**Kick-off: mobile gamma-ray afterloading therapy robot, 18 channels**

Radiotherapy departments want to give brachytherapy where the patient already lies. We'll build a hand-pushed afterloader: staff wheel it to the couch, plug in transfer tubes and leave the room, and it sends the source to its planned places and back. Volume is 40 a year.

**Mates with**
- An iridium-192 source of up to 370 GBq on a 1 mm steel cable with a headed tail, and a matching dummy.
- Transfer tubes with grooved 6 mm plugs.

**Targets**
- Reach 1,300 mm beyond the face, placed within 1 mm. Parked to farthest place within 5 s.
- Outlet height adjustable under power from 900 to 1,150 mm at the centre of the face, in 45 s at most.
- The source comes home without mains, without the controller, and by hand.
- Parked, no more than 10 µSv/h at 1 m.
- 550 mm wide at most, with the wheels turned any way. 145 kg.
- Stable to IEC 60601-1 at any height setting and with the wheels turned the worst way: a 220 N push at the top, and a 10° slope. It crosses 10 mm sills.
- Takes a 250 N push on the handle, a 200 N lean on the front of the head, and 2 kg of tubes on the face.
- 230 V, with 350 W of internal supply. It carries on for 1 h without mains.
- Indoors, wiped daily with disinfectant.

**Cost**
Factory cost below €30,000 without the source, and €40,000 for all tooling.

**Who makes it**
We assemble and test in house and have a small machine shop. Our suppliers cover casting, forging, moulding and forming of plastics, sheet metal, machining, extrusion, springs, finishing and electronics. Licensed staff load sources on site.

**Design reasoning**

## The shield has to ride with the outlets

At about 0.11 mSv/h per GBq, 370 GBq gives 41 mSv/h at 1 m. About 20 mm of lead takes away nine tenths, so 80 mm brings that to roughly 4 µSv/h. That is a barrel of 200 mm diameter and 160 mm length with 42 kg of lead.

Low in the base it would help stability. But then the guide between shield and face must flex over at least 250 mm of lift, and the wire lies differently in it at every height. In the head the path is rigid and is calibrated once. I put the shield in the head and pay for it in stability.

Two steel tubes, bent into an S, run through the lead, so no straight line leads out from the source. They meet in a junction at the front.

## Standing up to 220 N inside 550 mm

With the head raised the roof is at 1,307 mm, and 220 N there gives 288 N m. I estimate 166 kg, or 1,630 N. The castors stand at ±163 mm and trail 25 mm, so turned inward they leave 138 mm and 225 N m. The machine would go over.

- **Ballast:** 288 / 0.138 is 2,090 N, so 47 kg more on a machine that is already heavy.
- **Wider castors:** pushed out until wheels and brake pedals just stay inside 550 mm, they give about 178 mm, which only breaks even.
- **Fixed feet:** clearing a 10 mm sill at ±260 mm, they touch after 4.7° of lean. By then the centre of gravity, about 700 mm up, has moved 57 mm outward, which leaves about 164 mm and 267 N m.

I add an idle 75 mm wheel on each side at ±260 mm, 1.5 mm off the floor. The castors keep the weight and the brakes. The wheels land after 0.7°, and the lever becomes about 212 mm, or 346 N m. At ±237 mm, in a machine 500 mm wide, it would be about 198 mm: enough for a steady push, but hardly for a sudden one. Each wheel hangs from an arm cut in one with the 12 mm chassis plate, and the side plates reach out over it. At the arm's root, 80 mm wide, 1,630 N × 70 mm gives 59 MPa, against 235. Beside the lug's slot 49 mm of width remains, and 1,630 N × 30.5 mm gives 42 MPa. A 15 kg steel plate under the chassis keeps the weight low.

Just before a side wheel lands, the two castors on that side carry all 166 kg, a little over half of it on the front one. That would overload castors rated for 60 kg each, so I take ones rated for 100 kg. They are no taller, 100 mm, which keeps the lowest outlet at 875 mm.

## A lift that can't rise into the head

The shield fills the space over the column, so fixed guides can't run up past it. The guide must hang down from the head: an outer extrusion, 175 × 200 mm, slides over an inner one, 150 × 175 mm, on sixteen acetal pads. Fully raised, the pad rows are 168 mm apart. The 220 N push then puts 1,130 N on two pads, about 1 MPa.

The moving mass is under 95 kg. With the lean and the tubes that makes about 1,150 N, against a drive rated for 2,000 N. A 3,400 rpm motor drives a 30:1 worm and a Tr20 × 4 screw: 3,400 / 30 × 4 / 60 = 7.6 mm/s. Worm and screw both have lead angles near 4°, so they hold the load, with a spring brake behind them.

## Pushing a wire from a drum

A linear carriage would need 1.8 m of stroke. A drum with the wire at 57.2 mm radius pays out 1,817 mm in 1,820°. About 311 mm of that lies inside the machine, which leaves 1,500 mm beyond the face. The turns fill 8.25 mm of height, and half the diameter would double that and make the lead-out steeper. A belt round four rollers presses the wire into its groove, so the drum can push as well as pull.

The drum sits directly on a NEMA 34 stepper. A gearbox would allow a smaller motor, but a rescue drive would then have to turn it backward. The rated 3.2 N m gives 56 N at the wire. A load cell ends the run at 6 N of push. The dummy has a mirrored drive on the same milled plate.

## Three ways home

The stepper is the first. The second is a 1.5 N m gear motor with a clutch, on its own board, cable and fuse, through 50 and 80 teeth: 2.4 N m at the drum, 42 N at the wire, and home in about 4.4 s. The third is a crank under a lid that opens without a tool. All end at the same geared travelling-nut stop. A ratchet with a sprung bolt lets the source drum turn only inward unless the drive has power.

## Eighteen outlets and a place to rest

At 20° the outlets would fill the circle. At 18° there are twenty places, so the selector can rest at a blank one that shuts the wire's way. Also, 18° is ten full steps of a 1.8° motor, so it needs no gearing. The detent's ball, 3 N on a 21° flank at 60 mm radius, asks about 0.1 N m with friction, against 0.15 rated. A stud on the disc locks the selected tube's plug.

## Forty a year

Injection moulds for four shells, the tallest over 600 mm, would break the tooling budget. The covers are thermoformed PC-ABS over raised tools, which asks for 3° of draft, even walls and openings routed afterwards. Plates and brackets are laser cut and folded. Most round pieces are turned. The column needs two hollow dies, and its screw ports save welded ends. Castors, motors, drivers, bearings and the lead screw with its nut are bought.

The handle's legs are 25 × 3 mm stainless tube in welded 30 mm square sockets. At the chassis each socket sees 125 N × 1.0 m, or 69 MPa. Above its plug each leg sees 125 N × 0.61 m, or 75 MPa. The handle lifts out, which frees the rear covers.

## Cables across the lift

Three flat cables run down the column's back in a duct and hang in a loop of 55 mm radius, about ten times their thickness. Feed and rescue are fused separately, so a short in the feed leaves the retraction alive.

## Building and opening it

Chassis, castors and side wheels come first, with the wheel gap gauged to 1 to 2 mm on a flat plate. Then come the column with its lift drive, batteries and supply, shield, selector, wire drives, trays and covers. The shield tubes are brazed and leak-tested in the open, before the case closes and the lead is poured. A screwed roof lid opens both drums for a change of wire.

## Check against the brief

- **Reach:** met, 1,500 mm against 1,300. **Time:** met, 1,817 mm at 550 mm/s is 3.3 s, which leaves 1.7 s of the 5 s for ramps.
- **Placing within 1 mm:** to be tested. The wire has 1.2 mm of room in its tubes, so each place must be approached from one side.
- **Height:** met, 875 to 1,175 mm between the stops, where 900 to 1,150 is asked. 250 mm takes 33 s of the 45 s.
- **Return without mains, controller or power:** provided, to be tested.
- **Radiation:** to be confirmed by a physicist, above all at the front, where the junction's steel replaces 28 mm of lead.
- **Width:** met, 545 of 550 mm over the side wheels; the castors stay inside that, turned any way.
- **Mass:** missed, about 166 kg. Lead and ballast make up 57 kg of it. I can spare neither, so I ask the buyer: are 21 kg over the target acceptable?
- **Push:** met for a steady push, on estimated masses; it goes over at about 264 N. A sudden push rocks it further, and with a 2 mm gap little is left, so a sudden push is to be tested at the full 2 mm gap. **Slope:** met by estimate, about 16° against 10°.
- **Sills:** to be tested. The lowest fixed edge is 20 mm up, but from standstill a 75 mm wheel climbs 10 mm only with a push of about 0.9 times its load, so the machine needs a run-up. The speed for it has to be worked out, also for the side wheels, which meet the same sill.
- **Handle:** met, 69 MPa in the sockets against 235, and 75 MPa in the legs against about 200. **Lean on the head:** to be tested; the nose settles onto the steel face after 1 mm.
- **Tubes on the face:** met; with the selector's own 7 kg they pull about 100 N on each upper M6 post screw, and one of class 8.8 stands 11,600 N.
- **Plugs and wires:** the outlets are bored 6 mm and the drums clamp a headed tail; both fits are to be tested on the makers' parts.
- **Supply:** met, 350 W. **One hour without mains:** to be tested. The batteries hold 432 Wh, but yield less in one hour. Before release the machine's draw over that hour must be added up and set against the yield.
- **Disinfectant:** to be tested on the painted covers.
- **Cost and tooling:** not costed. Formed covers, folded sheet and bought drives serve both, but quotes are still needed to hold against €30,000 and €40,000.

One more weak spot: fully down, the head stops about 30 mm above the base. Only the hold-to-run knob, the low speed and the stop button guard fingers there. That is too little, so this guard is missed. A pressure-sensitive edge round the head's lower rim must stop the descent and leave the way up free. Its profile for that gap, its fixing under the two sloping covers and its leads across their seam have to be worked out; its force and stopping travel are to be tested.

## Finger guard still to be drawn

The model that follows doesn't have the edge under the head. That holds up its release, as does the buyer's answer on the mass.

design.py (build123d, millimetres) builds the pieces and their assembly, and ends with product, the parts list, where each made piece names the folder of its shop programs. Its other words: bodies: what moves as one, the first standing still; joins: how the copies of a body hold; joints: a tree, each at 0 in the pose drawn; stops: copies that meet at the end of a range; couples: gears, screws, belts and cables; followers: pushed along until they touch; rolls: how it runs on the floor; springs: their two ends; cables: drawn only; order: each copy with the way it comes from, and how far; show: about six seconds of the product at work; along: threaded on before the wire is fixed; yearly: how many are made in a year; spec: the ratings, loads, sizes and flows of such a product; drives: what moves each axis; tools: tool points with their payload. Part 1 of 5:

FILE: design.py
"""Gamma-ray remote-control afterloader with 18 channels: castor base, lift column and treatment head."""

import functools
import math

from build123d import *


AXIS_Z = 975  # the channel axis over the floor
SEAM_Y = 10  # where front and rear covers meet
DRAFT = 3  # of the covers, which are formed over raised tools; their sizes hold at the seam
SLOPE = math.tan(math.radians(DRAFT))
TRIM = 40  # how far a cover's form runs on past the seam

# Base covers; an outline is a list of corners, each with its radius
BASE_WALL, BASE_EDGE, DECK_EDGE, SKIRT_CORNER = 4, 10, 7, 32
SKIRT_Z, DECK_Z, BASE_FRONT, BASE_REAR = 82, 653, -330, 300
FOOT_HALF, TOP_HALF, CHEEK_IN = 213, 182, 136
BASE_SECTION = [(FOOT_HALF, 50, 0), (FOOT_HALF, 370, 900), (TOP_HALF, 570, 400), (TOP_HALF, 760, 0)]
FRONT_PROFILE = [(80, 20, 0), (80, 695, 0), (-135, 677, 90), (-229, 637, 20), (-229, 560, 280), (BASE_FRONT, 250, 300), (BASE_FRONT, 20, 0)]
REAR_PROFILE = [(-60, 20, 0), (BASE_REAR, 20, 0), (BASE_REAR, 300, 400), (270, 562, 40), (105, 600, 30), (60, 685, 30), (-60, 695, 0)]
CREASE = [(166, -229, 660, 0), (117, -238, 530, 170), (153, -330, 250, 300), (157, -330, 184, 22)]  # the front panel's edge
SCOOP = Vector(0.42, 1, 0.3).normalized()  # the way the flanks fall back from it
DECK_GAP, NOTCH_CORNER = 5, 3  # round the column
PANEL_WINDOW, PANEL_Z = (130, 52), 165
VENT, VENT_PITCH, BASE_VENTS_Z = (160, 6), 16, 250

# Head covers
HEAD_WALL, HEAD_EDGE, HEAD_BLEND = 3.5, 7, 2
HEAD_HALF, HEAD_BOTTOM, HEAD_TOP, HEAD_FRONT, HEAD_REAR = 180, 819, 1107, -265, 186
HEAD_SECTION = [(145, HEAD_BOTTOM, 21), (HEAD_HALF, 876, 27), (HEAD_HALF, HEAD_TOP, 21)]
FRONT_PLAN = [(116, HEAD_FRONT, 25), (200, -143, 0), (200, 80, 0)]
REAR_PLAN = [(200, -60, 0), (200, 120, 0), (160, HEAD_REAR, 20)]
NOSE_R, NOSE_Y, NOSE_TOP = 112, -362, 1077
PAD_HALF, PAD_Z, PAD_R, PAD_END_R, PAD_FRONT, PAD_REAR = 192, 949, 99, 86, -182, 160
KNOB_AT, LAMP_Y, LAMP_HOLE = (-88, 1054), -170, 30.5
STOP_AT, KEY_AT, BUTTON_HOLE = (0, 1052), (-70, 1052), 22.3  # IEC 60947-5-1 panel hole
HATCH_D, HATCH_SEAT, FINGER_PIT, FINGER_PIT_X, HEAD_VENTS_Z = 100, 108, (20, 6), 17, 885
SERVICE_HALF, SERVICE_REAR, SERVICE_LAP, SERVICE_SCREW_YS = 138, 166, 14, (30, 150)  # the roof's opening over the wire drives
LID_FLANGE, LID_SPIGOT, LID_GAP, INSERT = 2, 6, 0.5, (4, 3)
HATCH_EAR, LID_MAGNET, LID_MAGNET_X, LID_SWITCH = (68, 17), (6, 20, 3), 44, (14, 32, 7)  # the ear turns the lid's magnet to its switch
COVER_SOCKET, COVER_PLUG, COVER_SOCKET_X, COVER_SOCKET_YS = (18, 20, 11), (15, 10, 7), -148, (-2, 100)  # beside the service opening
LEAD_CLIP, LEAD_DROP, REAR_LEAD_Y = (12, 12, 9), 5, 172.5  # the covers' own leads lie so far under the roof

# Chassis
CASTOR_D, CASTOR_W, CASTOR_H, CASTOR_TRAIL, CASTOR_X, CASTOR_YS = 75, 32, 100, 25, 163, (-290, 245)
CASTOR_STEM = 30
CHASSIS_T, CHASSIS_HALF, CHASSIS_FRONT, CHASSIS_REAR = 12, 190, -318, 288
CHASSIS_Z = CASTOR_H + CHASSIS_T
PLATE_EDGE = 0.5  # the chamfer round chassis and counterweight
WEIGHT, WEIGHT_Y, WEIGHT_BOLT = (340, 380, 15), 25, (130, 150)  # for the stability that IEC 60601-1 asks with the head raised
WEIGHT_RELIEF_D = 16  # room for the tips of the bridge's screws
SIDE_W, SIDE_L, SIDE_T, SIDE_X, SIDE_YS = 122.5, 172, 6, 211.25, (-113, 61)  # they reach out over the outriggers' wheels
SIDE_BOLT_X, SIDE_BOLT_Y = 172, 30
BRACKET_T, BRACKET_R = 2, 2
BASE_BRACKET, BASE_BRACKET_SLOT = [(-50, 0), (0, 0), (0, 182)], (-32.5, 18, 9.6)
BASE_BRACKET_W, BASE_SCREWS_Z = 90, (150, 280)
BASE_SCREW_YS = [y + math.copysign(BASE_BRACKET_SLOT[0] * SLOPE, y - SEAM_Y) for y in SIDE_YS]  # a bracket stands askew with the cover's wall
BATTERY, BATTERY_Y = (77, 181, 167), 130
FRAME_T, FOAM_T, BRIDGE_HALF, BRIDGE_L, BRIDGE_FOOT = 6, 4, 82, 224, 112
BRIDGE_H = BATTERY[2] - FRAME_T + FOAM_T
BRIDGE, PAD_X = [(-BRIDGE_FOOT, 0), (-BRIDGE_HALF, 0), (-BRIDGE_HALF, BRIDGE_H), (-1, BRIDGE_H)], 42  # its left half
BRIDGE_BOLTS = [(x, y) for x in (-100, 100) for y in (-100, 100)]
SUPPLY, SUPPLY_BOLTS = (115, 215, 30), [(x, y) for x in (-25, 25) for y in (-75, 75)]
POWER_BOARD, POWER_BOARD_AT = (150, 80), (0, 90)  # on the bridge's left wall
PANEL, PANEL_W, PANEL_Y = [(-36, 0), (0, 0), (0, 88)], 150, 294
PANEL_BOLTS, INLET_X, CONSOLE_X = [(-22, -62), (-22, 62)], -22, 38
INLET_CUT, INLET_PITCH, CONSOLE_D = (47.5, 27.5), 60, 20  # IEC 60320 C14 inlet module

# Outriggers: a wheel under each rear side plate takes a push from the side. It runs just clear of the floor, so the castors and their brakes keep the weight
OUTRIGGER_D, OUTRIGGER_W, OUTRIGGER_X, OUTRIGGER_Y, OUTRIGGER_GAP = 75, 25, 260, 20, 1.5
OUTRIGGER_Z = OUTRIGGER_GAP + OUTRIGGER_D / 2
OUTRIGGER_ARM_W, OUTRIGGER_ARM_R = 80, 10  # the arms are cut in one with the chassis
OUTRIGGER_BEARING, OUTRIGGER_SPACER = (12, 32, 10), (12.2, 18, 10)  # 6201
OUTRIGGER_BOLT, OUTRIGGER_HEAD = (12, 35), (18, 7.5)  # ISO 4017; it clamps the bearing's inner ring and the spacer to the lug
LUG_T, LUG_W, LUG_END, LUG_R, LUG_TAB, LUG_PLAY = 15, 60, 19, 15, (30, 10, 2), 0.5  # the tab locates it in the arm, and ends under the side plate
LUG_X, LUG_H = OUTRIGGER_X - OUTRIGGER_BEARING[2] / 2 - OUTRIGGER_SPACER[2], CASTOR_H - OUTRIGGER_Z

# Push handle
RAIL_D, RAIL_WALL, RAIL_X, RAIL_Y = 25, 3, 146, 205
RAIL_HOLE = 34  # in the cover, with room for the tube to flex
RAIL_Z, RAIL_PATH = 495, [141, (20, 100), 382, (-20, 100), 52]  # straights, and bends with their radius
SOCKET, SOCKET_WALL, SOCKET_R, SOCKET_TOP, SOCKET_PIN = 30, 2, 4, 560, 6  # the handle lifts out of them, which frees both rear covers
PLUG_T, PLUG_L, KEY_HOLE = 40, 58, 16
SOCKET_Y, HANDLE_SCREW_Z = RAIL_Y + RAIL_D / 2 + SOCKET_WALL - SOCKET / 2, RAIL_Z - PLUG_T / 2
BAR_Z, BAR_H, BAR_W = 600, 28, 40
GRIP_H, GRIP_W, GRIP_BOW, GRIP_ROUND, GRIP_SOCKET = 28, 31, 30, 4, 20

# Lift column
COLUMN_Y, LIFT_DOWN, LIFT_UP = -92, -100, 200
OUTER, INNER, TUBE_WALL = (175, 200, 6), (150, 175, 20), 4  # width, depth, corner
OUTER_PORT, INNER_PORT, PORT_R, PORT_THREAD = (80, 92.5), (63.5, 76), 7.5, 22
FOOT_PLATE, FOOT_BOLT = (224, 190, 10), (100, 70)
INNER_Z, INNER_TOP, OUTER_Z, BED_Z = CHASSIS_Z + FOOT_PLATE[2], 630, CHASSIS_Z + FOOT_PLATE[2] - LIFT_DOWN, 838
SLIDE_D, SLIDE_PEG, SLIDE_AT, SLIDE_END = 30, 10, (38, 48), 20
SHIM, SLIDE_PLAY, SLIDE_PEG_L = (10.1, 16, 1), 0.1, 4.8  # each pad is shimmed, by 0 to 2 mm, to the measured gap between the extrusions
SLIDE_T = (OUTER[0] - INNER[0]) / 2 - TUBE_WALL - SHIM[2] - SLIDE_PLAY
NUT_PLATE_T, SCREW_Y, SCREW_LEAD, SCREW_L = 12, -140, 4, 365  # Tr20 x 4
NUT_D, NUT_L, NUT_FLANGE, NUT_CIRCLE = 30, 44, (55, 10), 43
STOP_WASHER = (8.4, 23, 4)  # DIN 6340
LEADS_AT, LEADS_D, CABLE_EDGE = (-48, -78), 16, 1
STOP_RAIL, STOP_RAIL_W, STOP_RAIL_AT = [(36, 0), (0, 0), (0, -426)], 30, (-38, -35)
STOP_RAIL_BOLTS, STOP_BOARD, STOP_BOARD_Z, MAGNET_X = (16, 28), (370, 26), 600, -14
STOP_BOARD_HOLES = (-178, -60, 60, 160)
BED, BED_T, BED_WINDOW = (135, -210, 175), 15, (90, 24, 150)  # half width, front, rear
BED_TOP = BED_Z + BED_T
LIFT_BOX, LIFT_BOX_AT, LIFT_BOX_PITCH, MOTOR_LEAD_AT, MOTOR_LEAD_D = (80, 43, 25), (-62, 12), 72, (-12, -4), 12  # the lift's controller

# Three flat cables run down the column's back in a duct, and roll in a loop that hangs free inside the base
FLAT_T, FLAT_CABLES = 5, {"feed": (-34, 16), "console": (0, 31), "rescue": (34, 16)}  # as clamped; each one's place and width
LOOP_R, LOOP_Z = 11 * FLAT_T, 430  # the loop's middle moves half as far as the head
COLUMN_REAR = COLUMN_Y + OUTER[1] / 2
CLAMP, CLAMP_BOLT_X, CLAMP_ZS = (130, 20, 30), 58, (500, 770)  # the screws stand beside the tracks of the slide pads
DUCT_HALF, DUCT_Z = 69, (445, 832)
DUCT = [(-DUCT_HALF, 0.5), (-DUCT_HALF, CLAMP[2]), (DUCT_HALF, CLAMP[2]), (DUCT_HALF, 0.5)]
SADDLE_T, SADDLE_LEG, SADDLE_Y, SADDLE_Z = 5, 90, COLUMN_REAR + 2 * LOOP_R, 546
SADDLE_HALF = RAIL_X - SOCKET / 2 - SADDLE_T
SADDLE = [(-SADDLE_HALF, -SADDLE_LEG), (-SADDLE_HALF, 0), (SADDLE_HALF, 0), (SADDLE_HALF, -SADDLE_LEG)]

# Lift gearing
WORM_MODULE, WHEEL_TEETH, WORM_D, WORM_L, WHEEL_W, WHEEL_BACKLASH = 1.5, 30, 20, 30, 14, 0.12
WORM_ANGLE = math.degrees(math.asin(WORM_MODULE / WORM_D))
WORM_LEAD = math.pi * WORM_MODULE / math.cos(math.radians(WORM_ANGLE))
WORM_X = (WORM_D + WHEEL_TEETH * WORM_LEAD / math.pi) / 2
CASE_X, CASE_Y, CASE_H, CASE_LIP = (-36, 66), (-36, 44), 70, 5
CASE_Z = BED_Z - CASE_H
CHAMBER_D, WORM_BORE = 54, 26
CAP_SHIM = (40, 50, 1)  # DIN 988: 0.7 to 1.6, picked in steps of 0.05 to the cap's measured depth, for 0 to 0.05 of play in the bearings
CAP_PILOT = 0.6  # centres the shim, and is lower than the thinnest
SCREW_BEARING, WORM_BEARING = (15, 35, 11), (8, 22, 7)  # 7202 and 608
WHEEL_L, WORM_END, WORM_SET = 36, -31, 32
WORM_CHAMFER = 3.5  # the thread runs out on a cone at each end, and leaves no feather edge
ANVIL_WAY = 18  # through the case's front, for the anvil that backs the 608's inner ring while the worm is pressed in
LIFT_LEAD_IN = 0.5  # for the motor's pilot in the case, and for its shaft in the worm
GREASE_PLUG, GREASE_THREAD, GREASE_BORE = (8, 10), 12, 6.8  # its port also lets a straight driver reach the worm's set screw
CASE_BOLTS, LIFT_MOTOR_PITCH = [(-28, -28), (-28, 28), (56, -10), (56, 10)], 52

# Shield
SHIELD_Y, SHIELD_HALF, SHIELD_T = -95, 80, 3
SHIELD_INSIDE = [(45, SHIELD_T, 0), (70, SHIELD_T, 8), (97, 55, 30), (97, SHIELD_HALF, 0)]
SHIELD_END_D, FLANGE_T, SHIELD_COVER_T = 180, 12, 6
FILL_GAP = 0.3  # the lead's room at the case's wall and round the connectors
FILL_D, FILL_Z, FILL_LID, FILL_BOLT_R, EAR_AT, EAR_R, EAR_HOLE = 50, -19, (72, 3), 30.5, (56, 80), 14, 12
FLANGE_Y = SHIELD_Y - SHIELD_HALF - FLANGE_T
LEG, LEG_T, LEG_R, LEG_W, LEG_BOLT = [(-50, 0), (0, 0), (0, 90)], 6, 6, 224, (-34, 101)
JUNCTION_D, JUNCTION_L, JUNCTION_GAP, JUNCTION_SOCKET, JUNCTION_FORK = 30, 40, 4.4, 3.5, 19
JUNCTION_BORE, JUNCTION_MOUTH = 2.4, 6
CONNECTOR_HEAD, CONNECTOR_SOCKET, CONNECTOR_MOUTH, PARKED_AT = 6, 7, 6, 62  # a parked wire ends so far along its tube
CONNECTOR_D, CONNECTOR_COLLAR, CONNECTOR_SLEEVE = 10, (14, 2), (7, 12)  # the sleeve keeps the braze away from the weld's heat
GUIDE_D, GUIDE_WALL, GUIDE_BORE, GUIDE_SEAT, BRAZE_SEAT = 3.175, 0.5, 2.2, 3.2, 3.3  # 1/8 inch tube; a braze has 0.06 a side
SHIELD_BEND_R, SHIELD_BEND, SHIELD_LEAD_IN = 50, 38, 18
SENSOR_BOLTS, STAY_BOLTS = [(-7, 19), (7, 19)], [(-22, 76), (22, 76)]

# Channel face and selector
FACE_D, FACE_T, FACE_ROUND, FACE_Y = 156, 30, 4, -348
CHANNELS, CHANNEL_STEP, CHANNEL_R, CHANNEL_D = 18, 18, 54, 6
CHANNEL_ANGLES = [90 + (k - (CHANNELS - 1) / 2) * CHANNEL_STEP for k in range(CHANNELS)]
BOSS_D, BOSS_H, BOSS_ROUND, BOSS_BOLT_R = 84, 16, 7, 28
LATCH_Z, LATCH_HEAD, FACE_BOLT_R, NEEDLE = 6, 4, 72.5, (8, 12, 10)  # HK0810
FACE_BORE, FACE_SEAT, DOWEL, DOWEL_ANGLE = 9, 10.6, (4, 12), 252
STUD_R, STUD_HEAD, STUD_NECK, STUD_SHANK, STUD_WAY = 47.6, (9, 1.2), (6, 1.7), (5, 6), (42.5, 53, 2.9)  # the tube lock and its groove in the face
BODY_L, BODY_R, BODY_WALL, BODY_WEB, BODY_FLANGE = 105, 67, 4, 6, (82, 8)
BODY_Y = FACE_Y + BODY_L
PILLAR_R, SELECTOR_PITCH, SELECTOR_PILOT = 56, 31, 22  # NEMA 17
SELECTED = CHANNEL_ANGLES[8]
DETENT_ANGLE, HOME_ANGLE, HOME_SLOT = 45, 72, 135
DETENT_L, DETENT_BALL, DETENT_STROKE, DETENT_GAP, DETENT_WAY = 7, 1.5, 0.4, 0.15, (4, 14)
HOME_L, HOME_GAP, HOME_PITCH = 25, 0.5, 0.5
DISC_R, DISC_T, DISC_Z, NOTCH_R, NOTCH_DEEP = 60, 7, 97.5, 3, 0.2
SPINDLE_D, SPINDLE_Z, SPINDLE_SET, SPINDLE_SLOT = 20, 8, 13, (3.4, 56)
ROTOR_SEAT = (9, 28, 2.5)  # bore, flange, and where its spigot ends
S_BEND_R, S_BEND, S_TUBE_Z = 45, 58, -44
SHAFT_END, SHAFT_BORE, INLET_HEAD, INLET_MOUTH, INLET_SPIGOT, INLET_SOCKET = -43, 5, (8, 6), 6, 5, 7  # the hollow shaft's rear end and its funnel

# Wire drives; heights are over the drive plate's underside, places are those of the source side
DRIVE_Z, DRIVE_T, POCKET = 967, 20, 10
DRIVE_FRONT = -2
DRIVE_PLAN = [(104, DRIVE_FRONT, 10), (104, -82, 4), (158, -82, 8), (158, 178, 25)]
DRIVE_PILLARS, DRIVE_PILLAR_D = [(122, -68), (110, 160)], 18
DRUM_AT, DRUM_D, DRUM_H, DRUM_Z = (80, 70), 114.6, 25, 21
WIRE_D, WIRE_R, WIRE_PITCH, WIRE_TURNS, GROOVE_W = 1, 57.2, 1.5, 5.5, 13
COIL_H = WIRE_TURNS * WIRE_PITCH
TAIL_MOUTH, TAIL_HOLE, TAIL_SLANT, TAIL_START, TAIL_GRIP, TAIL_THREAD, TAIL_HEAD = (3, 5.5), (2, 19), 35, 2.5, 11, 9, (1.3, 3)
ANVIL, ANVIL_SEAT = (3, 5), 3.1  # an M4 screw at 0.6 N m clamps the tail on it with 750 N, and friction alone holds 220 N
WIRE_X, WIRE_Z = DRUM_AT[0] - WIRE_R, DRIVE_Z + DRUM_Z + DRUM_H / 2
DRUM_TRAVEL = 1820  # 1,500 mm of wire beyond the face
STEPPER, STEPPER_PITCH, STEPPER_PILOT, STEPPER_SHAFT, STEPPER_SHAFT_L = (86, 80), 69.6, 73, 14, 37  # NEMA 34
RECESS = (114, 3)  # under each drum
HUB_D, HUB_FLANGE, HUB_Z, HUB_FLANGE_Z, HUB_BOLT_R, HUB_TURN = 30, (56, 8), (4, 44), 19, 21.5, 45
HUB_DOWEL_ANGLE, HUB_PIN, HAND_T = 90, (4, 28), 6
RATCHET_TEETH, RATCHET_TIP, RATCHET_ROOT, RATCHET_T, RATCHET_LAND, RATCHET_PLAY = 24, 49, 45, 10, 1.5, 0.4  # land and play in degrees
LOCK, LOCK_FOOT, LOCK_SCREWS, LOCK_BOLT, LOCK_STROKE, LOCK_BITE = (42, 20, 16), (34, 12, 3), [(-37, -16), (-17, -16)], 8, 5, 3
CRANK_DISC, CRANK_PILLAR, CRANK_PILLAR_R, CRANK_R, CRANK, CRANK_PIVOT = (116, 6), (14, 35), 36, 34, (18, 80), 13
ROLLER_D, ROLLER_L, ROLLER_RIM, WASHER_T = 18, 23.2, (21, 1.2), 1.6
ROLLERS = [(50.4, 6.6), (134, 2), (132, 162), (15, 96.2)]  # the second rides on the tension arm, the third on the carrier
CARRIER_L, CARRIER_W, CARRIER_T, CARRIER_BOLT, CARRIER_TRAVEL = 36, 16, 12, -26, 10  # it takes up 1% of the belt's length each way
BELT_W, BELT_T, BELT_SQUEEZE = 20, 2, 0.2  # the wire dents its soft back so far
ARM_L, ARM_W, ARM_T, ARM_PLAY = 40, 20, 9.8, 3
PIVOT = (ROLLERS[1][0], ROLLERS[1][1] - ARM_L)
SPRING_D, SPRING_WIRE, SPRING_L, SPRING_FREE, SPRING_AT, SPRING_DEEP = 7, 1.1, 26, 32, 22, 10
GEAR_TEETH, PINION_TEETH, GEAR_W = 80, 50, 7  # module 1
PINION_AT, RETRACT_BOLT_R, RETRACT_PILOT = (DRUM_AT[0], DRUM_AT[1] + (GEAR_TEETH + PINION_TEETH) / 2), 14, 18
SHOE_HALF, SHOE_REAR, SHOE_BOLTS, SHOE_DOWELS = 22, 83, [(12, 20), (-12, 34)], [(0, 10), (0, 66)]
SHOE_H = 2 * (WIRE_Z - DRIVE_Z - DRIVE_T)
CELL, CELL_Y, CELL_SLOT, CELL_SLOT_Y = (12, 18), 75, (6, 15), 36
CHEEK_X, CHEEK_REAR, CHEEK_R, CHEEK_BOLTS, CHEEK_LEAD_IN = 37, 54, 58.1, [(30.5, 6), (30.5, 22)], 2.5
WAY_DEEP, THROAT_Y, THROAT, WAY_MOUTHS = 1.6, 4, 2, (6, 10)  # the wire's way in a cheek: depth, and heights at the throat and at both ends
HEAD_BRACKET, HEAD_BRACKET_W, HEAD_BRACKET_T = [(0, -82), (0, 0), (-50, 0)], 36, 3
HEAD_BRACKET_YS, HEAD_BRACKET_BOLTS, HEAD_SCREWS_Z = (-66, 86), [(-38, -9), (-38, 9)], (940, 900)

# Park stop: a nut travels on a spindle that is geared to the source drum, and at each end its dog meets a cross pin
PARK_TEETH, PARK_THREAD, PARK_END, PARK_END_D, PARK_FAR = 32, (-9.5, -44), -53, 9.5, 1975  # the far stop is where the wire is changed
PARK_AT = (DRUM_AT[0] - (GEAR_TEETH + PARK_TEETH) / 2, DRUM_AT[1])
PARK_BUSH, PARK_FLANGE, PARK_BUSH_SINK = (14, 20, 14), (26, 3), 1.1
PARK_NUT_Z, PARK_NUT_T, PARK_POST_AT, PARK_POST_L, PARK_POST_HOLE = -43, 10, (-6, -26), 50, 14
BUFFER, BUFFER_SEAT, BUFFER_LEAD_IN = (8.5, 20, 8), 20.1, 0.5  # the nut bears on its post through rubber, and the hole under it limits the squeeze
# The threads start at any angle, so the dog is pressed to the depth that gives its bite at a trial fit, before the turn sensor is set
PIN_D, PIN_L, PIN_REACH, DOG_L, DOG_R, DOG_BITE, DOG_ANGLE = 3, 16, 11.5, 20, 9.5, 1.2, 17.7
PARK_NUT_PLAN = [(7, -39, 12), (10, 14, 8), (-23, 14, 6), (-23, -6, 6), (-18, -39, 12)]
PARK_SENSOR_X, SENSOR_BRACKET, SENSOR_BRACKET_W, SENSOR_FEET = -17, [(8, -55), (-13, -55), (-13, 0), (-37, 0)], 26, [(-29, -7), (-29, 7)]
# The source is parked when two switches agree. One sees a steel flag on the drum, within 3.5 mm of wire; the other sees the nut,
# which is 4.4 mm further off after one turn, and only tells that it is the last turn
FLAG, FLAG_R, FLAG_PROUD, FLAG_GAP = (6, 16), 50, 1, 0.75  # the switch is screwed in until it touches, and backed off a turn and a half
TURN_SENSOR, TURN_GAP, TURN_NUT = (8, 30), 1.5, (8, 13, 4)

# Trays and boards in the head
TRAY_H, TRAY_L, TRAY_X, TRAY_Y = 222, 124, 114, -145
TRAY = [(-22, TRAY_H), (0, TRAY_H), (0, 0), (21, 0)]
TRAY_BOLTS, TRAY_TIES, TRAY_SLOT, TRAY_SLOT_Z = [(14, -30), (14, 30)], [(-12, -25), (-12, 25)], (36, 16), 23
STAY, STAY_W, STAY_WEB, STAY_ARM = [(0, -33), (0, 0), (78, 0)], 222, 22, 21  # ties the tops of both trays to the shield
STAY_Z = BED_TOP + TRAY_H - BRACKET_T
DRIVER, DRIVER_PITCH, DRIVERS_Z = (118, 75, 34), 109, (86, 178)
CONTROL_BOARD, CONTROL_BOARD_Z = (116, 172), 133
RESCUE_BOARD, RESCUE_BOARD_Z, RESCUE_AT = (100, 64), -42, (-10, 140)  # hangs under the drive plate, and faces the rear cover
RESCUE_BRACKET, RESCUE_BOLTS = [(0, -76), (0, 0), (-22, 0)], [(-15, -35), (-15, 35)]
BOARD_T, BOARD_RIM, STANDOFF_L, BOARD_RESTS = 2, 5, 8, [(-40, 26), (41.5, 6)]
DETECTOR_Y, DETECTOR_PITCH = -197, 100
PLUG_H = 4  # a plug stands at the edge that faces that angle, so far from its middle
POWER_PLUGS = {"supply": (90, 47), "battery": (90, -35), "charger": (90, -56), "rescue": (270, 46), "feed": (270, 25), "console": (270, -4), "room": (270, -40)}
CONTROL_PLUGS = {
    "end stops": (270, -42.7), "lift control": (270, -26.7), "console": (270, -3.2), "feed": (270, 18), "lift": (270, 38),
    "hall": (0, -70), "detector": (0, -58), "latches": (0, -34.5), "encoder": (0, -10), "selector": (0, 4), "barrier": (0, 19), "home": (0, 48), "lift switch": (0, 64),
    "drivers": (90, 1), "dummy": (90, 21), "source": (90, 37.2),
    "stop": (180, -70), "key": (180, -57.7), "lock": (180, -47.9), "thrust": (180, -36.9), "link": (180, -18.4)}
RESCUE_PLUGS = {"link": (0, -10), "lamp": (0, 7.4), "lid": (0, 17.2), "retraction": (270, -32), "rescue": (270, -17), "flag": (270, -3), "turn": (270, 10)}
RIBBON_PITCH = 1.27

# Threads and screws; in metal, set screws, shoulder screws, plungers and the screws of turning parts go in with thread lock
PITCH = {3: 0.5, 4: 0.7, 5: 0.8, 6: 1, 8: 1.25, 10: 1.5, 12: 1.75}
CLEAR = {3: 3.4, 4: 4.5, 5: 5.5, 6: 6.6, 8: 9, 10: 11}
SINK = {3: (6.5, 3.5), 4: (8, 4.5), 6: (11, 6.5), 8: (15, 8.5)}  # counterbores
CAP_HEAD = {3: (5.5, 2.5), 4: (7, 3), 5: (8.5, 4), 6: (10, 5), 8: (13, 6), 10: (16, 8)}  # diameter, key
GRIP, CUP_GRIP, PIN_GRIP = 0.015, 0.03, 0.02  # how much smaller a bore is than the ball bearing or bush (N7), drawn cup or dowel pin pressed into it
LEAD_IN = 0.3
CLINCH = {3: (4.2, 6.3), 4: (5.4, 7.9), 5: (6.4, 8.7)}  # shank, body

UP, DOWN = (Align.CENTER, Align.CENTER, Align.MIN), (Align.CENTER, Align.CENTER, Align.MAX)
TO_FRONT, TO_REAR, TO_FLOOR = (90, 0, 0), (-90, 0, 0), (180, 0, 0)  # turns that point a piece's z that way
SIDES = (1, -1)


# ---------------------------------------------------------------- outlines and features

def outline(corners, inset=0.0):
    """The face inside corners (x, y, radius), which run counter-clockwise, drawn in by inset."""
    points, edges, arcs = [Vector(c[0], c[1]) for c in corners], [], []
    for k, (p, c) in enumerate(zip(points, corners)):
        a, b = (p - points[k - 1]).normalized(), (points[(k + 1) % len(points)] - p).normalized()
        turn = math.atan2(a.cross(b).Z, a.dot(b))
        left = Vector(-a.Y - b.Y, a.X + b.X).normalized()
        p = p + left * (inset / math.cos(turn / 2))
        r = c[2] - math.copysign(1, turn) * inset if len(c) > 2 and c[2] else 0
        run = r * abs(math.tan(turn / 2))
        arcs.append((p - a * run, p + left * math.copysign(r / math.cos(turn / 2) - r, turn), p + b * run))
    for k, (start, middle, end) in enumerate(arcs):
        if (start - arcs[k - 1][2]).length > 1e-6:
            edges.append(Edge.make_line(arcs[k - 1][2], start))
        if (end - start).length > 1e-6:
            edges.append(Edge.make_three_point_arc(start, middle, end))
    return Face(Wire(edges))


def both_sides(half):
    return half + [(-x, *rest) for x, *rest in half[::-1]]


def four(x, y):
    return [(x, y), (-x, y), (-x, -y), (x, -y)]


def polar(radius, angle):
    return radius * math.cos(math.radians(angle)), radius * math.sin(math.radians(angle))


def ring(radius, count, start=0):
    return [polar(radius, start + 360 * k / count) for k in range(count)]


def moved(points, x=0, y=0):
    return [(px + x, py + y) for px, py in points]


def mirrored(points):
    return [(side * x, y) for side in SIDES for x, y in points]


def on(points, z, turn=(0, 0, 0)):
    return [Location((x, y, z), turn) for x, y in points]


def radial(radius, angle, z):
    """A place on a round wall, with its z pointing outward."""
    return Rot(0, 0, angle) * Location((radius, 0, z), (0, 90, 0))


def turned(profile, mode=Mode.ADD):
    revolve(Plane.XZ * outline(profile), Axis.Z, mode=mode)


def drilled(places, d, depth):
    with Locations(*places):
        Cylinder(d / 2, depth, align=DOWN, mode=Mode.SUBTRACT)


def pointed(places, d, depth):
    """Blind holes that end in the drill's point."""
    with Locations(*places):
        add(Solid.revolve(Plane.XZ * outline([(0, 0), (0, -depth - 0.3 * d), (d / 2, -depth), (d / 2, 0)]), 360, Axis.Z), mode=Mode.SUBTRACT)


def eased(places, d, size=LEAD_IN):
    """A lead-in at the mouth of each hole."""
    with Locations(*places):
        Cone(d / 2, d / 2 + size, size, align=DOWN, mode=Mode.SUBTRACT)


def tapped(places, d, depth):
    """Blind threads, drilled three pitches deeper."""
    drilled(places, d, depth)
    pointed(places, round(d - PITCH[d] + 0.01, 1), depth + 3 * PITCH[d])


def counterbored(places, d, depth, sink=None):
    drilled(places, CLEAR[d], depth)
    drilled(places, SINK[d][0], sink or SINK[d][1])


def folded(path, width, t=BRACKET_T, r=BRACKET_R):
    """A strip bent along a path in the XZ plane; the metal lies to the left of the path."""
    ways = [(Vector(*b) - Vector(*a)).normalized() for a, b in zip(path, path[1:])]
    near, far = [], []
    for point, a, b in zip(path, [ways[0], *ways], [*ways, ways[-1]]):
        turn = a.cross(b).Z
        left = Vector(-a.Y - b.Y, a.X + b.X) * (t / (1 + a.dot(b)))
        near.append((*point, r + t * (turn > 0) if turn else 0))
        far.append((point[0] + left.X, point[1] + left.Y, r + t * (turn < 0) if turn else 0))
    extrude(Plane.XZ * outline(near + far[::-1]), width / 2, both=True)


def creases(part, where=lambda p: True):
    """The edges at which two faces meet at an angle, and whose middle passes the test."""
    beside = {}
    for face in part.faces():
        for edge in face.edges():
            beside.setdefault(edge, []).append(face)
    return [e for e, f in beside.items() if len(f) == 2 and where(e @ 0.5) and f[0].normal_at(e @ 0.5).get_angle(f[1].normal_at(e @ 0.5)) > 3]


def teeth(module, count, backlash, helix=0):
    """The outline of an involute gear of 20 degrees, with a tooth on +x."""
    slant = math.cos(math.radians(helix))
    pitch, pressure = module * count / slant / 2, math.atan(math.tan(math.radians(20)) / slant)
    base, root, tip = pitch * math.cos(pressure), pitch - 1.25 * module, pitch + module
    involute = lambda a: math.tan(a) - a
    half = lambda r: math.degrees(math.pi / count / 2 - backlash / pitch / 2 + involute(pressure) - involute(math.acos(min(base / r, 1))))
    radii, edges = (root, pitch - 0.1 * module, tip), []
    for k in range(count):
        a, step = 360 * k / count, 360 / count
        rise, fall = [polar(r, a - half(r)) for r in radii], [polar(r, a + half(r)) for r in radii[::-1]]
        edges += [Edge.make_three_point_arc(*rise), Edge.make_three_point_arc(rise[-1], polar(tip, a), fall[0]), Edge.make_three_point_arc(*fall),
                  Edge.make_three_point_arc(fall[-1], polar(root, a + step / 2), polar(root, a + step - half(root)))]
    return Face(Wire(edges))


def helical_groove(section, lead, heights):
    """Cuts one right-handed turn of a groove from each height; section is (r, z) about that height."""
    turn = Solid.sweep(Plane.XZ * outline(section), Wire([Edge.make_helix(lead, lead, section[0][0])]), is_frenet=True)
    for z in heights:
        add(turn.moved(Pos(0, 0, z)), mode=Mode.SUBTRACT, clean=False)


def s_curve(offset, radius, angle):
    """The straight between the two bends of an S that steps aside by offset, and the length of the S."""
    a = math.radians(angle)
    straight = (offset - 2 * radius * (1 - math.cos(a))) / math.sin(a)
    return straight, 2 * radius * math.sin(a) + straight * math.cos(a)


def bent_path(moves):
    """A centre line that starts along z: a number is a straight, (angle, radius) a bend toward +x."""
    p, heading, edges = Vector(0, 0, 0), 0, []
    way = lambda a: Vector(math.sin(math.radians(a)), 0, math.cos(math.radians(a)))
    for move in moves:
        if isinstance(move, tuple):
            end = p + way(heading + move[0] / 2) * 2 * move[1] * math.sin(math.radians(abs(move[0]) / 2))
            edges.append(Edge.make_tangent_arc(p, way(heading), end))
            heading += move[0]
        else:
            end = p + way(heading) * move
            edges.append(Edge.make_line(p, end))
        p = end
    return Wire(edges)


def bent_tube(moves, d, wall=None):
    with BuildPart() as tube:
        with BuildSketch():
            Circle(d / 2)
            if wall:
                Circle(d / 2 - wall, mode=Mode.SUBTRACT)
        sweep(path=bent_path(moves))
    return tube.part


# ---------------------------------------------------------------- covers; way is -1 for a front cover and 1 for a rear one

def drafted(section, inset, way, start=SEAM_Y, length=400, grows=1):
    """A body along y whose section, given at start, draws in with the draft."""
    ends = [Plane.XZ.offset(-start - way * run) * outline(section, grows * (inset + SLOPE * run)) for run in (-TRIM, length)]
    return Solid.make_loft([end.outer_wire() for end in ends], ruled=True)


def wall_x(half, y):
    return half - SLOPE * abs(y - SEAM_Y)


def on_wall(half, side, y, z):
    """A frame on a cover's drafted side wall: x points out of the wall and z up."""
    return Location((side * wall_x(half, y), y, z), (0, 0, (0 if side > 0 else 180) + side * math.copysign(DRAFT, y - SEAM_Y)))


def on_roof(x, y):
    return Location((x, y, wall_x(HEAD_TOP, y)), (-math.copysign(DRAFT, y - SEAM_Y), 0, 0))


def under_roof(x, y, turn=0):
    return on_roof(x, y) * Location((0, 0, -HEAD_WALL), (0, 0, turn))


def own_half(way, z=0):
    """Keeps what lies on the cover's own side of the seam, above z."""
    with Locations((0, SEAM_Y + way * 250.25, z)):
        Box(500, 500, 1200, align=UP, mode=Mode.INTERSECT)


@functools.cache
def base_skin(inset, way):
    """The tower with its swept front panel, scooped flanks, cheeks and deck."""
    showing = lambda p: way * (p.Y - SEAM_Y) > 5 - TRIM and p.Z > SKIRT_Z
    end = BASE_REAR if way > 0 else BASE_FRONT
    plan = both_sides(sorted([(wall_x(FOOT_HALF, end), end, SKIRT_CORNER), (FOOT_HALF + 100 * SLOPE, SEAM_Y - way * 100, 0)], key=lambda c: c[1]))
    view = Plane((0, 0, 0), x_dir=(SCOOP.Y, -SCOOP.X, 0), z_dir=-SCOOP)
    line = [(*tuple(view.to_local_coords(Vector(x, y, z)))[:2], r) for x, y, z, r in CREASE]
    line += [(600, line[-1][1]), (600, line[0][1] + 80), (line[0][0] + 26, line[0][1] + 80)]
    with BuildPart() as skin:
        extrude(Plane.YZ * outline(REAR_PROFILE if way > 0 else FRONT_PROFILE, inset), 300, both=True)
        add(drafted(both_sides(BASE_SECTION), inset, way), mode=Mode.INTERSECT)
        if way < 0:
            scoop = extrude(view * outline(line, -inset), 700, both=True, mode=Mode.PRIVATE)
            add([scoop, scoop.mirror(Plane.YZ)], mode=Mode.SUBTRACT)
            extrude(outline(plan, inset), 800, mode=Mode.INTERSECT)
        fillet(creases(skin.part, showing), BASE_EDGE - inset)
        add(drafted(both_sides([(CHEEK_IN, DECK_Z, 8), (CHEEK_IN, 800, 0)]), inset, way, grows=-1), mode=Mode.SUBTRACT)
        fillet(creases(skin.part, showing), DECK_EDGE - inset)
    return skin.part


@functools.cache
def head_skin(inset, way):
    """The bevelled head with its side pads and, in front, its U-shaped nose."""
    showing = lambda p: way * (p.Y - SEAM_Y) > 5 - TRIM
    end = PAD_REAR if way > 0 else PAD_FRONT
    with BuildPart() as pads:
        add(drafted(both_sides([(PAD_HALF, PAD_Z - PAD_R - 10), (PAD_HALF, PAD_Z + PAD_R + 10)]), inset, way))
        side_view = [(y, PAD_Z + up * wall_x(PAD_R, y) if r else PAD_Z + up * (PAD_R + TRIM * SLOPE), r) for up, y, r in
                     ((-1, SEAM_Y - way * TRIM, 0), (-1, end, PAD_END_R), (1, end, PAD_END_R), (1, SEAM_Y - way * TRIM, 0))]
        extrude(Plane.YZ * outline(side_view[::way], inset), 200, both=True, mode=Mode.INTERSECT)
        fillet(creases(pads.part, showing), HEAD_EDGE - inset)
    with BuildPart() as nose:
        add(drafted(both_sides([(NOSE_R, AXIS_Z + 2 - NOSE_R, NOSE_R - 0.5), (NOSE_R, 1200, 0)]), inset, -1, HEAD_FRONT, 120))
        extrude(Plane.YZ * outline([(NOSE_Y, 800), (HEAD_FRONT + 12, 800), (HEAD_FRONT + 12, wall_x(HEAD_TOP, HEAD_FRONT) - 1.5), (NOSE_Y, NOSE_TOP)], inset), 200, both=True, mode=Mode.INTERSECT)
        fillet(creases(nose.part, lambda p: p.Y < HEAD_FRONT), HEAD_EDGE - inset)
    with BuildPart() as skin:
        add(drafted(both_sides(HEAD_SECTION), inset, way, length=SEAM_Y - HEAD_FRONT + 10))
        extrude(outline(both_sides(REAR_PLAN if way > 0 else FRONT_PLAN), inset), 1200, mode=Mode.INTERSECT)
        fillet(creases(skin.part, showing), HEAD_EDGE - inset)
        add([pads.part, nose.part] if way < 0 else pads.part)
        fillet(creases(skin.part, showing), HEAD_BLEND + inset)
    return skin.part


def base_screws(y, out):
    """A base cover's screws, so far out from the inside of its wall, pointing outward."""
    return [on_wall(FOOT_HALF - BASE_WALL, side, y, z) * Location((out, 0, 0), (0, 90, 0)) for side in SIDES for z in BASE_SCREWS_Z]


def head_screws(y, out):
    return [on_wall(PAD_HALF - HEAD_WALL, side, y, z) * Location((out, 0, 0), (0, 90, 0)) for side in SIDES for z in HEAD_SCREWS_Z]


def side_notch():
    """The step in the skirt for the side plates, seen from the side."""
    return Plane.YZ * outline([(SIDE_YS[0] - SIDE_L / 2 - 4, 60), (SIDE_YS[1] + SIDE_L / 2 + 4, 60),
                               (SIDE_YS[1] + SIDE_L / 2 + 4, CHASSIS_Z + SIDE_T + 2, 4.5), (SIDE_YS[0] - SIDE_L / 2 - 4, CHASSIS_Z + SIDE_T + 2, 4.5)])


def column_notch():
    return outline(both_sides([(OUTER[0] / 2 + DECK_GAP, COLUMN_Y - OUTER[1] / 2 - DECK_GAP, NOTCH_CORNER), (OUTER[0] / 2 + DECK_GAP, SEAM_Y + 10, 0)]))


def duct_notch():
    half = DUCT_HALF + BRACKET_T + DECK_GAP
    return outline(both_sides([(half, SEAM_Y - 10, 0), (half, COLUMN_REAR + CLAMP[2] + BRACKET_T + DECK_GAP, 6)]))


def vents(z, count):
    return [Pos(0, z + k * VENT_PITCH) * outline([(x, y, VENT[1] / 2) for x, y in four(VENT[0] / 2, VENT[1] / 2)]) for k in range(count)]


def panel_window():
    return Pos(0, PANEL_Z) * outline([(x, y, 6) for x, y in four(PANEL_WINDOW[0] / 2, PANEL_WINDOW[1] / 2)])


KEY_HOLES = on(mirrored([(RAIL_X, BASE_REAR - 10)]), HANDLE_SCREW_Z, TO_REAR)  # for the handle's screws
SERVICE = on_roof(0, DRUM_AT[1])
SERVICE_SCREWS = mirrored([(SERVICE_HALF + SERVICE_LAP / 2, y - DRUM_AT[1]) for y in SERVICE_SCREW_YS])


def service_plan(half, front, rear, r):
    """A panel of the roof, about the line of the drums."""
    return outline(both_sides([(half, front - DRUM_AT[1], 2), (half, rear - DRUM_AT[1], r)]))


def service_notch():
    return Pos(0, DRUM_AT[1], HEAD_TOP) * service_plan(SERVICE_HALF, SEAM_Y - 12, SERVICE_REAR, 10)


def make_base_front_cover():
    with BuildPart() as cover:
        add(base_skin(0, -1))
        add(base_skin(BASE_WALL, -1), mode=Mode.SUBTRACT)
        own_half(-1, SKIRT_Z)
        extrude(Pos(0, 0, DECK_Z - 20) * column_notch(), 40, mode=Mode.SUBTRACT)
        extrude(side_notch(), 250, both=True, mode=Mode.SUBTRACT)
        drilled(base_screws(BASE_SCREW_YS[0], BASE_WALL + 1), CLEAR[6], 8)
    return cover.part


def make_base_rear_cover():
    with BuildPart() as cover:
        add(base_skin(0, 1))
        add(base_skin(BASE_WALL, 1), mode=Mode.SUBTRACT)
        own_half(1, SKIRT_Z)
        extrude(side_notch(), 250, both=True, mode=Mode.SUBTRACT)
        drilled(base_screws(BASE_SCREW_YS[1], BASE_WALL + 1), CLEAR[6], 8)
        drilled(on(mirrored([(RAIL_X, RAIL_Y)]), BAR_Z), RAIL_HOLE, 50)
        drilled(KEY_HOLES, KEY_HOLE, 25)
        extrude(Pos(0, 0, DECK_Z - 20) * duct_notch(), 40, mode=Mode.SUBTRACT)
        for opening in [panel_window(), *vents(BASE_VENTS_Z - 30, 4)]:
            extrude(Plane.XZ.offset(-BASE_REAR - 5) * opening, 15, mode=Mode.SUBTRACT)
    return cover.part

def make_head_front_cover():
    with BuildPart() as cover:
        add(head_skin(0, -1))
        add(head_skin(HEAD_WALL, -1), mode=Mode.SUBTRACT)
        own_half(-1)
        extrude(Pos(0, 0, HEAD_BOTTOM - 5) * column_notch(), 25, mode=Mode.SUBTRACT)
        drilled([Location((0, NOSE_Y - 1, AXIS_Z), TO_FRONT)], FACE_D + 2, 8)
        drilled([Location((KNOB_AT[0], NOSE_Y - 1, KNOB_AT[1]), TO_FRONT)], 12.5, 8)
        drilled([on_roof(0, LAMP_Y) * Pos(0, 0, 1)], LAMP_HOLE, HEAD_WALL + 2)
        drilled(head_screws(HEAD_BRACKET_YS[0], HEAD_WALL + 1), CLEAR[5], 8)
    return cover.part


def make_head_rear_cover():
    with BuildPart() as cover:
        add(head_skin(0, 1))
        add(head_skin(HEAD_WALL, 1), mode=Mode.SUBTRACT)
        own_half(1)
        extrude(service_notch(), 16, dir=(0, 0, -1), mode=Mode.SUBTRACT)
        extrude(Pos(0, 0, HEAD_BOTTOM - 5) * duct_notch(), 20, mode=Mode.SUBTRACT)
        drilled([SERVICE * p for p in on(SERVICE_SCREWS, 1)], INSERT[0], HEAD_WALL + 2)
        drilled([Location((x, HEAD_REAR + 1, z), TO_REAR) for x, z in (STOP_AT, KEY_AT)], BUTTON_HOLE, 8)
        drilled(head_screws(HEAD_BRACKET_YS[1], HEAD_WALL + 1), CLEAR[5], 8)
        for opening in vents(HEAD_VENTS_Z, 4):
            extrude(Plane.XZ.offset(-HEAD_REAR - 5) * opening, 15, mode=Mode.SUBTRACT)
    return cover.part


def service_flange():
    return service_plan(SERVICE_HALF + SERVICE_LAP, SEAM_Y + LID_GAP, SERVICE_REAR + 8, 12)


def service_spigot():
    return service_plan(SERVICE_HALF - LID_GAP, SEAM_Y + LID_GAP, SERVICE_REAR - LID_GAP, 10)


def hatch_plan(gap=0):
    """The hatch lid's seat, or its rim; the ear lets it lie one way round only."""
    reach, width = HATCH_EAR
    with BuildSketch() as plan:
        Circle(HATCH_SEAT / 2 - gap)
        SlotCenterPoint((-HATCH_SEAT / 2, 0), (width / 2 - reach, 0), width - 2 * gap)
        fillet([v for v in plan.vertices() if v.X < 0 and abs(math.hypot(v.X, v.Y) - HATCH_SEAT / 2 + gap) < 0.01], 4 + gap)
    return plan.sketch


def magnet_slot():
    w, length, _ = LID_MAGNET
    return Pos(LID_MAGNET_X, 0, -LID_SPIGOT) * SlotCenterToCenter(length, w + 0.4, rotation=90, mode=Mode.PRIVATE)


def make_service_lid():  # comes off for a change of wire
    hatch, seat = on([(DRUM_AT[0], 0)], LID_FLANGE), hatch_plan()
    with BuildPart() as lid:
        extrude(service_flange(), LID_FLANGE, dir=(0, 0, 1))
        extrude(service_spigot(), LID_SPIGOT, dir=(0, 0, -1))
        drilled(hatch, HATCH_D, LID_FLANGE + LID_SPIGOT)
        extrude(Pos(DRUM_AT[0], 0) * seat, LID_FLANGE, dir=(0, 0, 1), mode=Mode.SUBTRACT)
        drilled(on(SERVICE_SCREWS, LID_FLANGE), CLEAR[3], LID_FLANGE)
    return lid.part


def make_hatch_lid():  # over the emergency crank, so it opens without a tool
    r, rim, slot = HATCH_D / 2 - LID_GAP, hatch_plan(LID_GAP), magnet_slot()
    with BuildPart() as lid:
        extrude(rim, LID_FLANGE, dir=(0, 0, 1))
        turned([(0, -LID_SPIGOT), (r - 1, -LID_SPIGOT), (r, 1 - LID_SPIGOT), (r, 0), (0, 0)])
        extrude(slot, LID_MAGNET[2], dir=(0, 0, 1), mode=Mode.SUBTRACT)
        drilled(on(mirrored([(FINGER_PIT_X, 0)]), LID_FLANGE), *FINGER_PIT)  # it is lifted by the web between them
    return lid.part


# ---------------------------------------------------------------- chassis and push handle

CASTORS = [(side * CASTOR_X, y) for y in CASTOR_YS for side in SIDES]
WEIGHT_BOLTS, WEIGHT_RELIEFS = four(*WEIGHT_BOLT), moved(BRIDGE_BOLTS[::2], y=BATTERY_Y - WEIGHT_Y)
SIDE_BOLTS = mirrored([(SIDE_BOLT_X, y + dy) for y in SIDE_YS for dy in (-SIDE_BOLT_Y, SIDE_BOLT_Y)])
FOOT_BOLTS = moved(four(*FOOT_BOLT), y=COLUMN_Y)
INNER_PORTS, OUTER_PORTS = moved(four(*INNER_PORT), y=COLUMN_Y), moved(four(*OUTER_PORT), y=COLUMN_Y)
PANEL_FEET = [(-y, PANEL_Y + x) for x, y in PANEL_BOLTS]
RAILS = mirrored([(RAIL_X, RAIL_Y)])
EARTH_AT = (-100, 266)


def board_holes(size):
    return four(size[0] / 2 - BOARD_RIM, size[1] / 2 - BOARD_RIM)


def make_chassis():
    arm = [(x, OUTRIGGER_Y + way * OUTRIGGER_ARM_W / 2, OUTRIGGER_ARM_R) for x, way in ((CHASSIS_HALF, -1), (OUTRIGGER_X, -1), (OUTRIGGER_X, 1), (CHASSIS_HALF, 1))]
    with BuildPart() as plate:
        extrude(outline(both_sides([(CHASSIS_HALF, CHASSIS_FRONT, 30), *arm, (CHASSIS_HALF, CHASSIS_REAR, 30)])), CHASSIS_T)
        chamfer(plate.edges().filter_by(Plane.XY), PLATE_EDGE)
        with BuildSketch():  # slots for the tabs of the outriggers' lugs
            with Locations(*mirrored([(LUG_X - LUG_T / 2, OUTRIGGER_Y)])):
                RectangleRounded(LUG_T + 2 * LUG_PLAY, LUG_TAB[0] + 2 * LUG_PLAY, 1)
        extrude(amount=CHASSIS_T, mode=Mode.SUBTRACT)
        drilled(on(INNER_PORTS, CHASSIS_T), 18, CHASSIS_T)  # room for the column's screw heads
        drilled(on(CASTORS, CHASSIS_T), 12.5, CHASSIS_T)
        drilled(on(moved(WEIGHT_BOLTS, y=WEIGHT_Y), CHASSIS_T), CLEAR[8], CHASSIS_T)
        drilled(on(SIDE_BOLTS + FOOT_BOLTS, CHASSIS_T), 8, CHASSIS_T)
        drilled(on(moved(BRIDGE_BOLTS, y=BATTERY_Y) + PANEL_FEET + [EARTH_AT], CHASSIS_T), 6, CHASSIS_T)
    return plate.part


def make_counterweight():
    w, d, t = WEIGHT
    with BuildPart() as weight:
        with BuildSketch():
            RectangleRounded(w, d, 20)
        extrude(amount=t)
        chamfer(weight.edges().filter_by(Plane.XY), PLATE_EDGE)
        for holes, bore in ((WEIGHT_RELIEFS, WEIGHT_RELIEF_D), (WEIGHT_BOLTS, 8)):
            drilled(on(holes, t), bore, t)
            eased(on(holes, t) + on(holes, 0, TO_FLOOR), bore, PLATE_EDGE)
    return weight.part


def make_outrigger_lug():
    tab_w, tab_h, tab_r = LUG_TAB
    with BuildPart() as lug:
        extrude(outline(both_sides([(LUG_END, -LUG_END, LUG_R), (LUG_W / 2, LUG_H), (tab_w / 2, LUG_H), (tab_w / 2, LUG_H + tab_h, tab_r)])), LUG_T)
        drilled([Pos(0, 0, LUG_T)], OUTRIGGER_BOLT[0], LUG_T)
        eased([Pos(0, 0, LUG_T)], OUTRIGGER_BOLT[0])
    return lug.part


def make_side_plate():
    with BuildPart() as plate:
        with BuildSketch():
            RectangleRounded(SIDE_W, SIDE_L, 3)
            with Locations((SIDE_BOLT_X - SIDE_X, SIDE_BOLT_Y), (SIDE_BOLT_X - SIDE_X, -SIDE_BOLT_Y)):
                Circle(CLEAR[8] / 2, mode=Mode.SUBTRACT)
        extrude(amount=SIDE_T)
    return plate.part


def make_base_bracket():
    with BuildPart() as bracket:
        folded(BASE_BRACKET, BASE_BRACKET_W)
        with BuildSketch():  # slots let it follow the cover's wall
            with Locations(*[(BASE_BRACKET_SLOT[0], side * SIDE_BOLT_Y) for side in SIDES]):
                SlotOverall(*BASE_BRACKET_SLOT[1:])
        extrude(amount=BRACKET_T, mode=Mode.SUBTRACT)
        drilled([Location((0, 0, z - CHASSIS_Z - SIDE_T), (0, 90, 0)) for z in BASE_SCREWS_Z], CLINCH[5][0], BRACKET_T)
    return bracket.part


def make_battery_frame():
    with BuildPart() as frame:
        with BuildSketch():
            RectangleRounded(2 * BRIDGE_FOOT, BRIDGE_L, 5)
            RectangleRounded(2 * BATTERY[0] + 1, BATTERY[1] + 1, 3, mode=Mode.SUBTRACT)
            with Locations(*BRIDGE_BOLTS):
                Circle(CLEAR[6] / 2, mode=Mode.SUBTRACT)
        extrude(amount=FRAME_T)
    return frame.part


def make_bridge_half():  # two of them hold the batteries down and carry the supply
    with BuildPart() as bridge:
        folded(BRIDGE, BRIDGE_L)
        drilled(on(BRIDGE_BOLTS[:2], BRACKET_T), CLEAR[6] + 1, BRACKET_T)
        drilled(on(SUPPLY_BOLTS[:2], BRIDGE_H + BRACKET_T), CLEAR[4], BRACKET_T)
        drilled([Location((-BRIDGE_HALF, y, z), (0, 90, 0)) for y, z in moved(board_holes(POWER_BOARD), *POWER_BOARD_AT)], CLINCH[3][0], BRACKET_T)
    return bridge.part


def make_battery_pad():  # squeezed from 6 to 4
    with BuildPart() as pad:
        with BuildSketch():
            RectangleRounded(60, 110, 5)
        extrude(amount=FOAM_T + 2)
    return pad.part


def make_connector_panel():
    with BuildPart() as panel:
        folded(PANEL, PANEL_W)
        drilled(on(PANEL_BOLTS, BRACKET_T), CLEAR[6], BRACKET_T)
        with BuildSketch(Plane.YZ):
            with Locations((-INLET_X, PANEL_Z - CHASSIS_Z)):
                RectangleRounded(*INLET_CUT, 1)
                with GridLocations(INLET_PITCH, 0, 2, 1):
                    Circle(CLINCH[3][0] / 2)
            with Locations((-CONSOLE_X, PANEL_Z - CHASSIS_Z)):
                Circle(CONSOLE_D / 2 + 0.15)
        extrude(amount=-BRACKET_T, mode=Mode.SUBTRACT)
    return panel.part


SOCKET_HOLE = Location((0, SOCKET / 2, HANDLE_SCREW_Z - CHASSIS_Z), TO_REAR)
SOCKET_SEAT = radial(SOCKET / 2, 0, RAIL_Z - PLUG_T - SOCKET_PIN / 2 - CHASSIS_Z)  # the handle stands on a cross pin
PLUG_HOLE = radial(RAIL_D / 2, 90, PLUG_T / 2)


def make_handle_socket():
    with BuildPart() as socket:
        with BuildSketch():
            RectangleRounded(SOCKET, SOCKET, SOCKET_R)
            RectangleRounded(SOCKET - 2 * SOCKET_WALL, SOCKET - 2 * SOCKET_WALL, SOCKET_R - SOCKET_WALL, mode=Mode.SUBTRACT)
        extrude(amount=SOCKET_TOP - CHASSIS_Z)
        drilled([SOCKET_HOLE], CLEAR[8], SOCKET_WALL)
        drilled([SOCKET_SEAT], SOCKET_PIN - PIN_GRIP, SOCKET)
    return socket.part


def make_handle_tube():
    return bent_tube(RAIL_PATH, RAIL_D, RAIL_WALL)


def make_handle_plug():  # a screw draws it against the socket's rear wall
    r, head = RAIL_D / 2 - RAIL_WALL - 0.1, RAIL_D / 2
    with BuildPart() as plug:
        turned([(0, 0), (head - 2, 0), (head, 2), (head, PLUG_T), (r, PLUG_T), (r, PLUG_L - 1), (r - 1, PLUG_L), (0, PLUG_L)])
        drilled([PLUG_HOLE], 8, RAIL_D)
    return plug.part


def make_cross_bar():
    with BuildPart() as bar:
        with BuildSketch():
            SlotCenterToCenter(2 * RAIL_X, BAR_W)
        extrude(amount=BAR_H)
        drilled(on(mirrored([(RAIL_X, 0)]), BAR_H), RAIL_D + 0.2, BAR_H)
        drilled([Location((side * RAIL_X, -BAR_W / 2, BAR_H / 2), TO_FRONT) for side in SIDES], 6, 9)
    return bar.part


def make_handle_grip():
    with BuildPart() as grip:
        with BuildSketch():
            SlotArc(Edge.make_three_point_arc((-RAIL_X, 0), (0, GRIP_BOW), (RAIL_X, 0)), GRIP_W)
        extrude(amount=GRIP_H)
        fillet(grip.faces().sort_by(Axis.Z)[-1].edges(), GRIP_ROUND)
        fillet(grip.faces().sort_by(Axis.Z)[0].edges(), 1.5)
        drilled(on(mirrored([(RAIL_X, 0)]), 0, TO_FLOOR), RAIL_D + 0.2, GRIP_SOCKET)
    return grip.part


# ---------------------------------------------------------------- lift column

LEG_BOLTS = [(side * LEG_BOLT[1], SHIELD_Y + way * (SHIELD_HALF + LEG_BOLT[0])) for way in SIDES for side in SIDES]
TRAY_FEET = mirrored(moved(TRAY_BOLTS, TRAY_X, TRAY_Y))
STOP_RAIL_FEET = [(STOP_RAIL_AT[0] + x, STOP_RAIL_AT[1]) for x in STOP_RAIL_BOLTS]
DETECTOR_FEET = mirrored([(DETECTOR_PITCH / 2, DETECTOR_Y)])
LIFT_BOX_FEET = moved(mirrored([(LIFT_BOX_PITCH / 2, 0)]), *LIFT_BOX_AT)
NUT_BOLTS = ring(NUT_CIRCLE / 2, 4, 45)
CLAMP_BOLTS = mirrored([(CLAMP_BOLT_X, 0)])
DUCT_BOLTS = [Location((x, OUTER[1] / 2, z - OUTER_Z), TO_REAR) for z in CLAMP_ZS for x, _ in CLAMP_BOLTS]


def tube_section(size, port):
    """An extrusion with a screw port in each corner."""
    with BuildSketch() as section:
        RectangleRounded(*size)
        RectangleRounded(size[0] - 2 * TUBE_WALL, size[1] - 2 * TUBE_WALL, size[2] - TUBE_WALL + 1, mode=Mode.SUBTRACT)
        with Locations(*four(*port)):
            Circle(PORT_R - 0.6)
        fillet([v for v in section.vertices() if abs(math.dist((abs(v.X), abs(v.Y)), port) - PORT_R + 0.6) < 0.01], 2)
        with Locations(*four(*port)):
            Circle(3.4, mode=Mode.SUBTRACT)
    return section.sketch


def slide_seats(size, z, inset=0):
    """Eight places round a tube's wall, with z pointing outward."""
    return [Rot(0, 0, 90 * k) * Location((size[k % 2] / 2 - inset, along * SLIDE_AT[1 - k % 2], z), (0, 90, 0)) for k in range(4) for along in SIDES]


def make_inner_tube():
    length = INNER_TOP - INNER_Z
    with BuildPart() as tube:
        extrude(tube_section(INNER, INNER_PORT), length)
        drilled(on(four(*INNER_PORT), length) + on(four(*INNER_PORT), 0, TO_FLOOR), 8, PORT_THREAD)
        drilled(slide_seats(INNER, length - SLIDE_END), SLIDE_PEG, TUBE_WALL)
    return tube.part


def make_outer_tube():
    length = BED_Z - OUTER_Z
    with BuildPart() as tube:
        extrude(tube_section(OUTER, OUTER_PORT), length)
        drilled(on(four(*OUTER_PORT), length), 8, PORT_THREAD)
        drilled(slide_seats(OUTER, SLIDE_END), SLIDE_PEG, TUBE_WALL)
        drilled(DUCT_BOLTS, 4, TUBE_WALL)
    return tube.part


def make_cable_duct():
    with BuildPart() as duct:
        folded(DUCT, DUCT_Z[1] - DUCT_Z[0])
        drilled(on([(x, sum(DUCT_Z) / 2 - z) for z in CLAMP_ZS for x, _ in CLAMP_BOLTS], CLAMP[2] + BRACKET_T), CLEAR[4], BRACKET_T)
    return duct.part


def clamp_ways(over=0):
    return [Pos(x, 0) * outline(four(width / 2, CLAMP[1] / 2 + over)) for x, width in FLAT_CABLES.values()]


def make_cable_clamp():  # squeezes each cable by 0.3
    with BuildPart() as clamp:
        Box(*CLAMP, align=UP)
        for way in clamp_ways():
            extrude(way, FLAT_T, dir=(0, 0, 1), mode=Mode.SUBTRACT)
        drilled(on(CLAMP_BOLTS, CLAMP[2]), CLEAR[4], CLAMP[2])
    return clamp.part
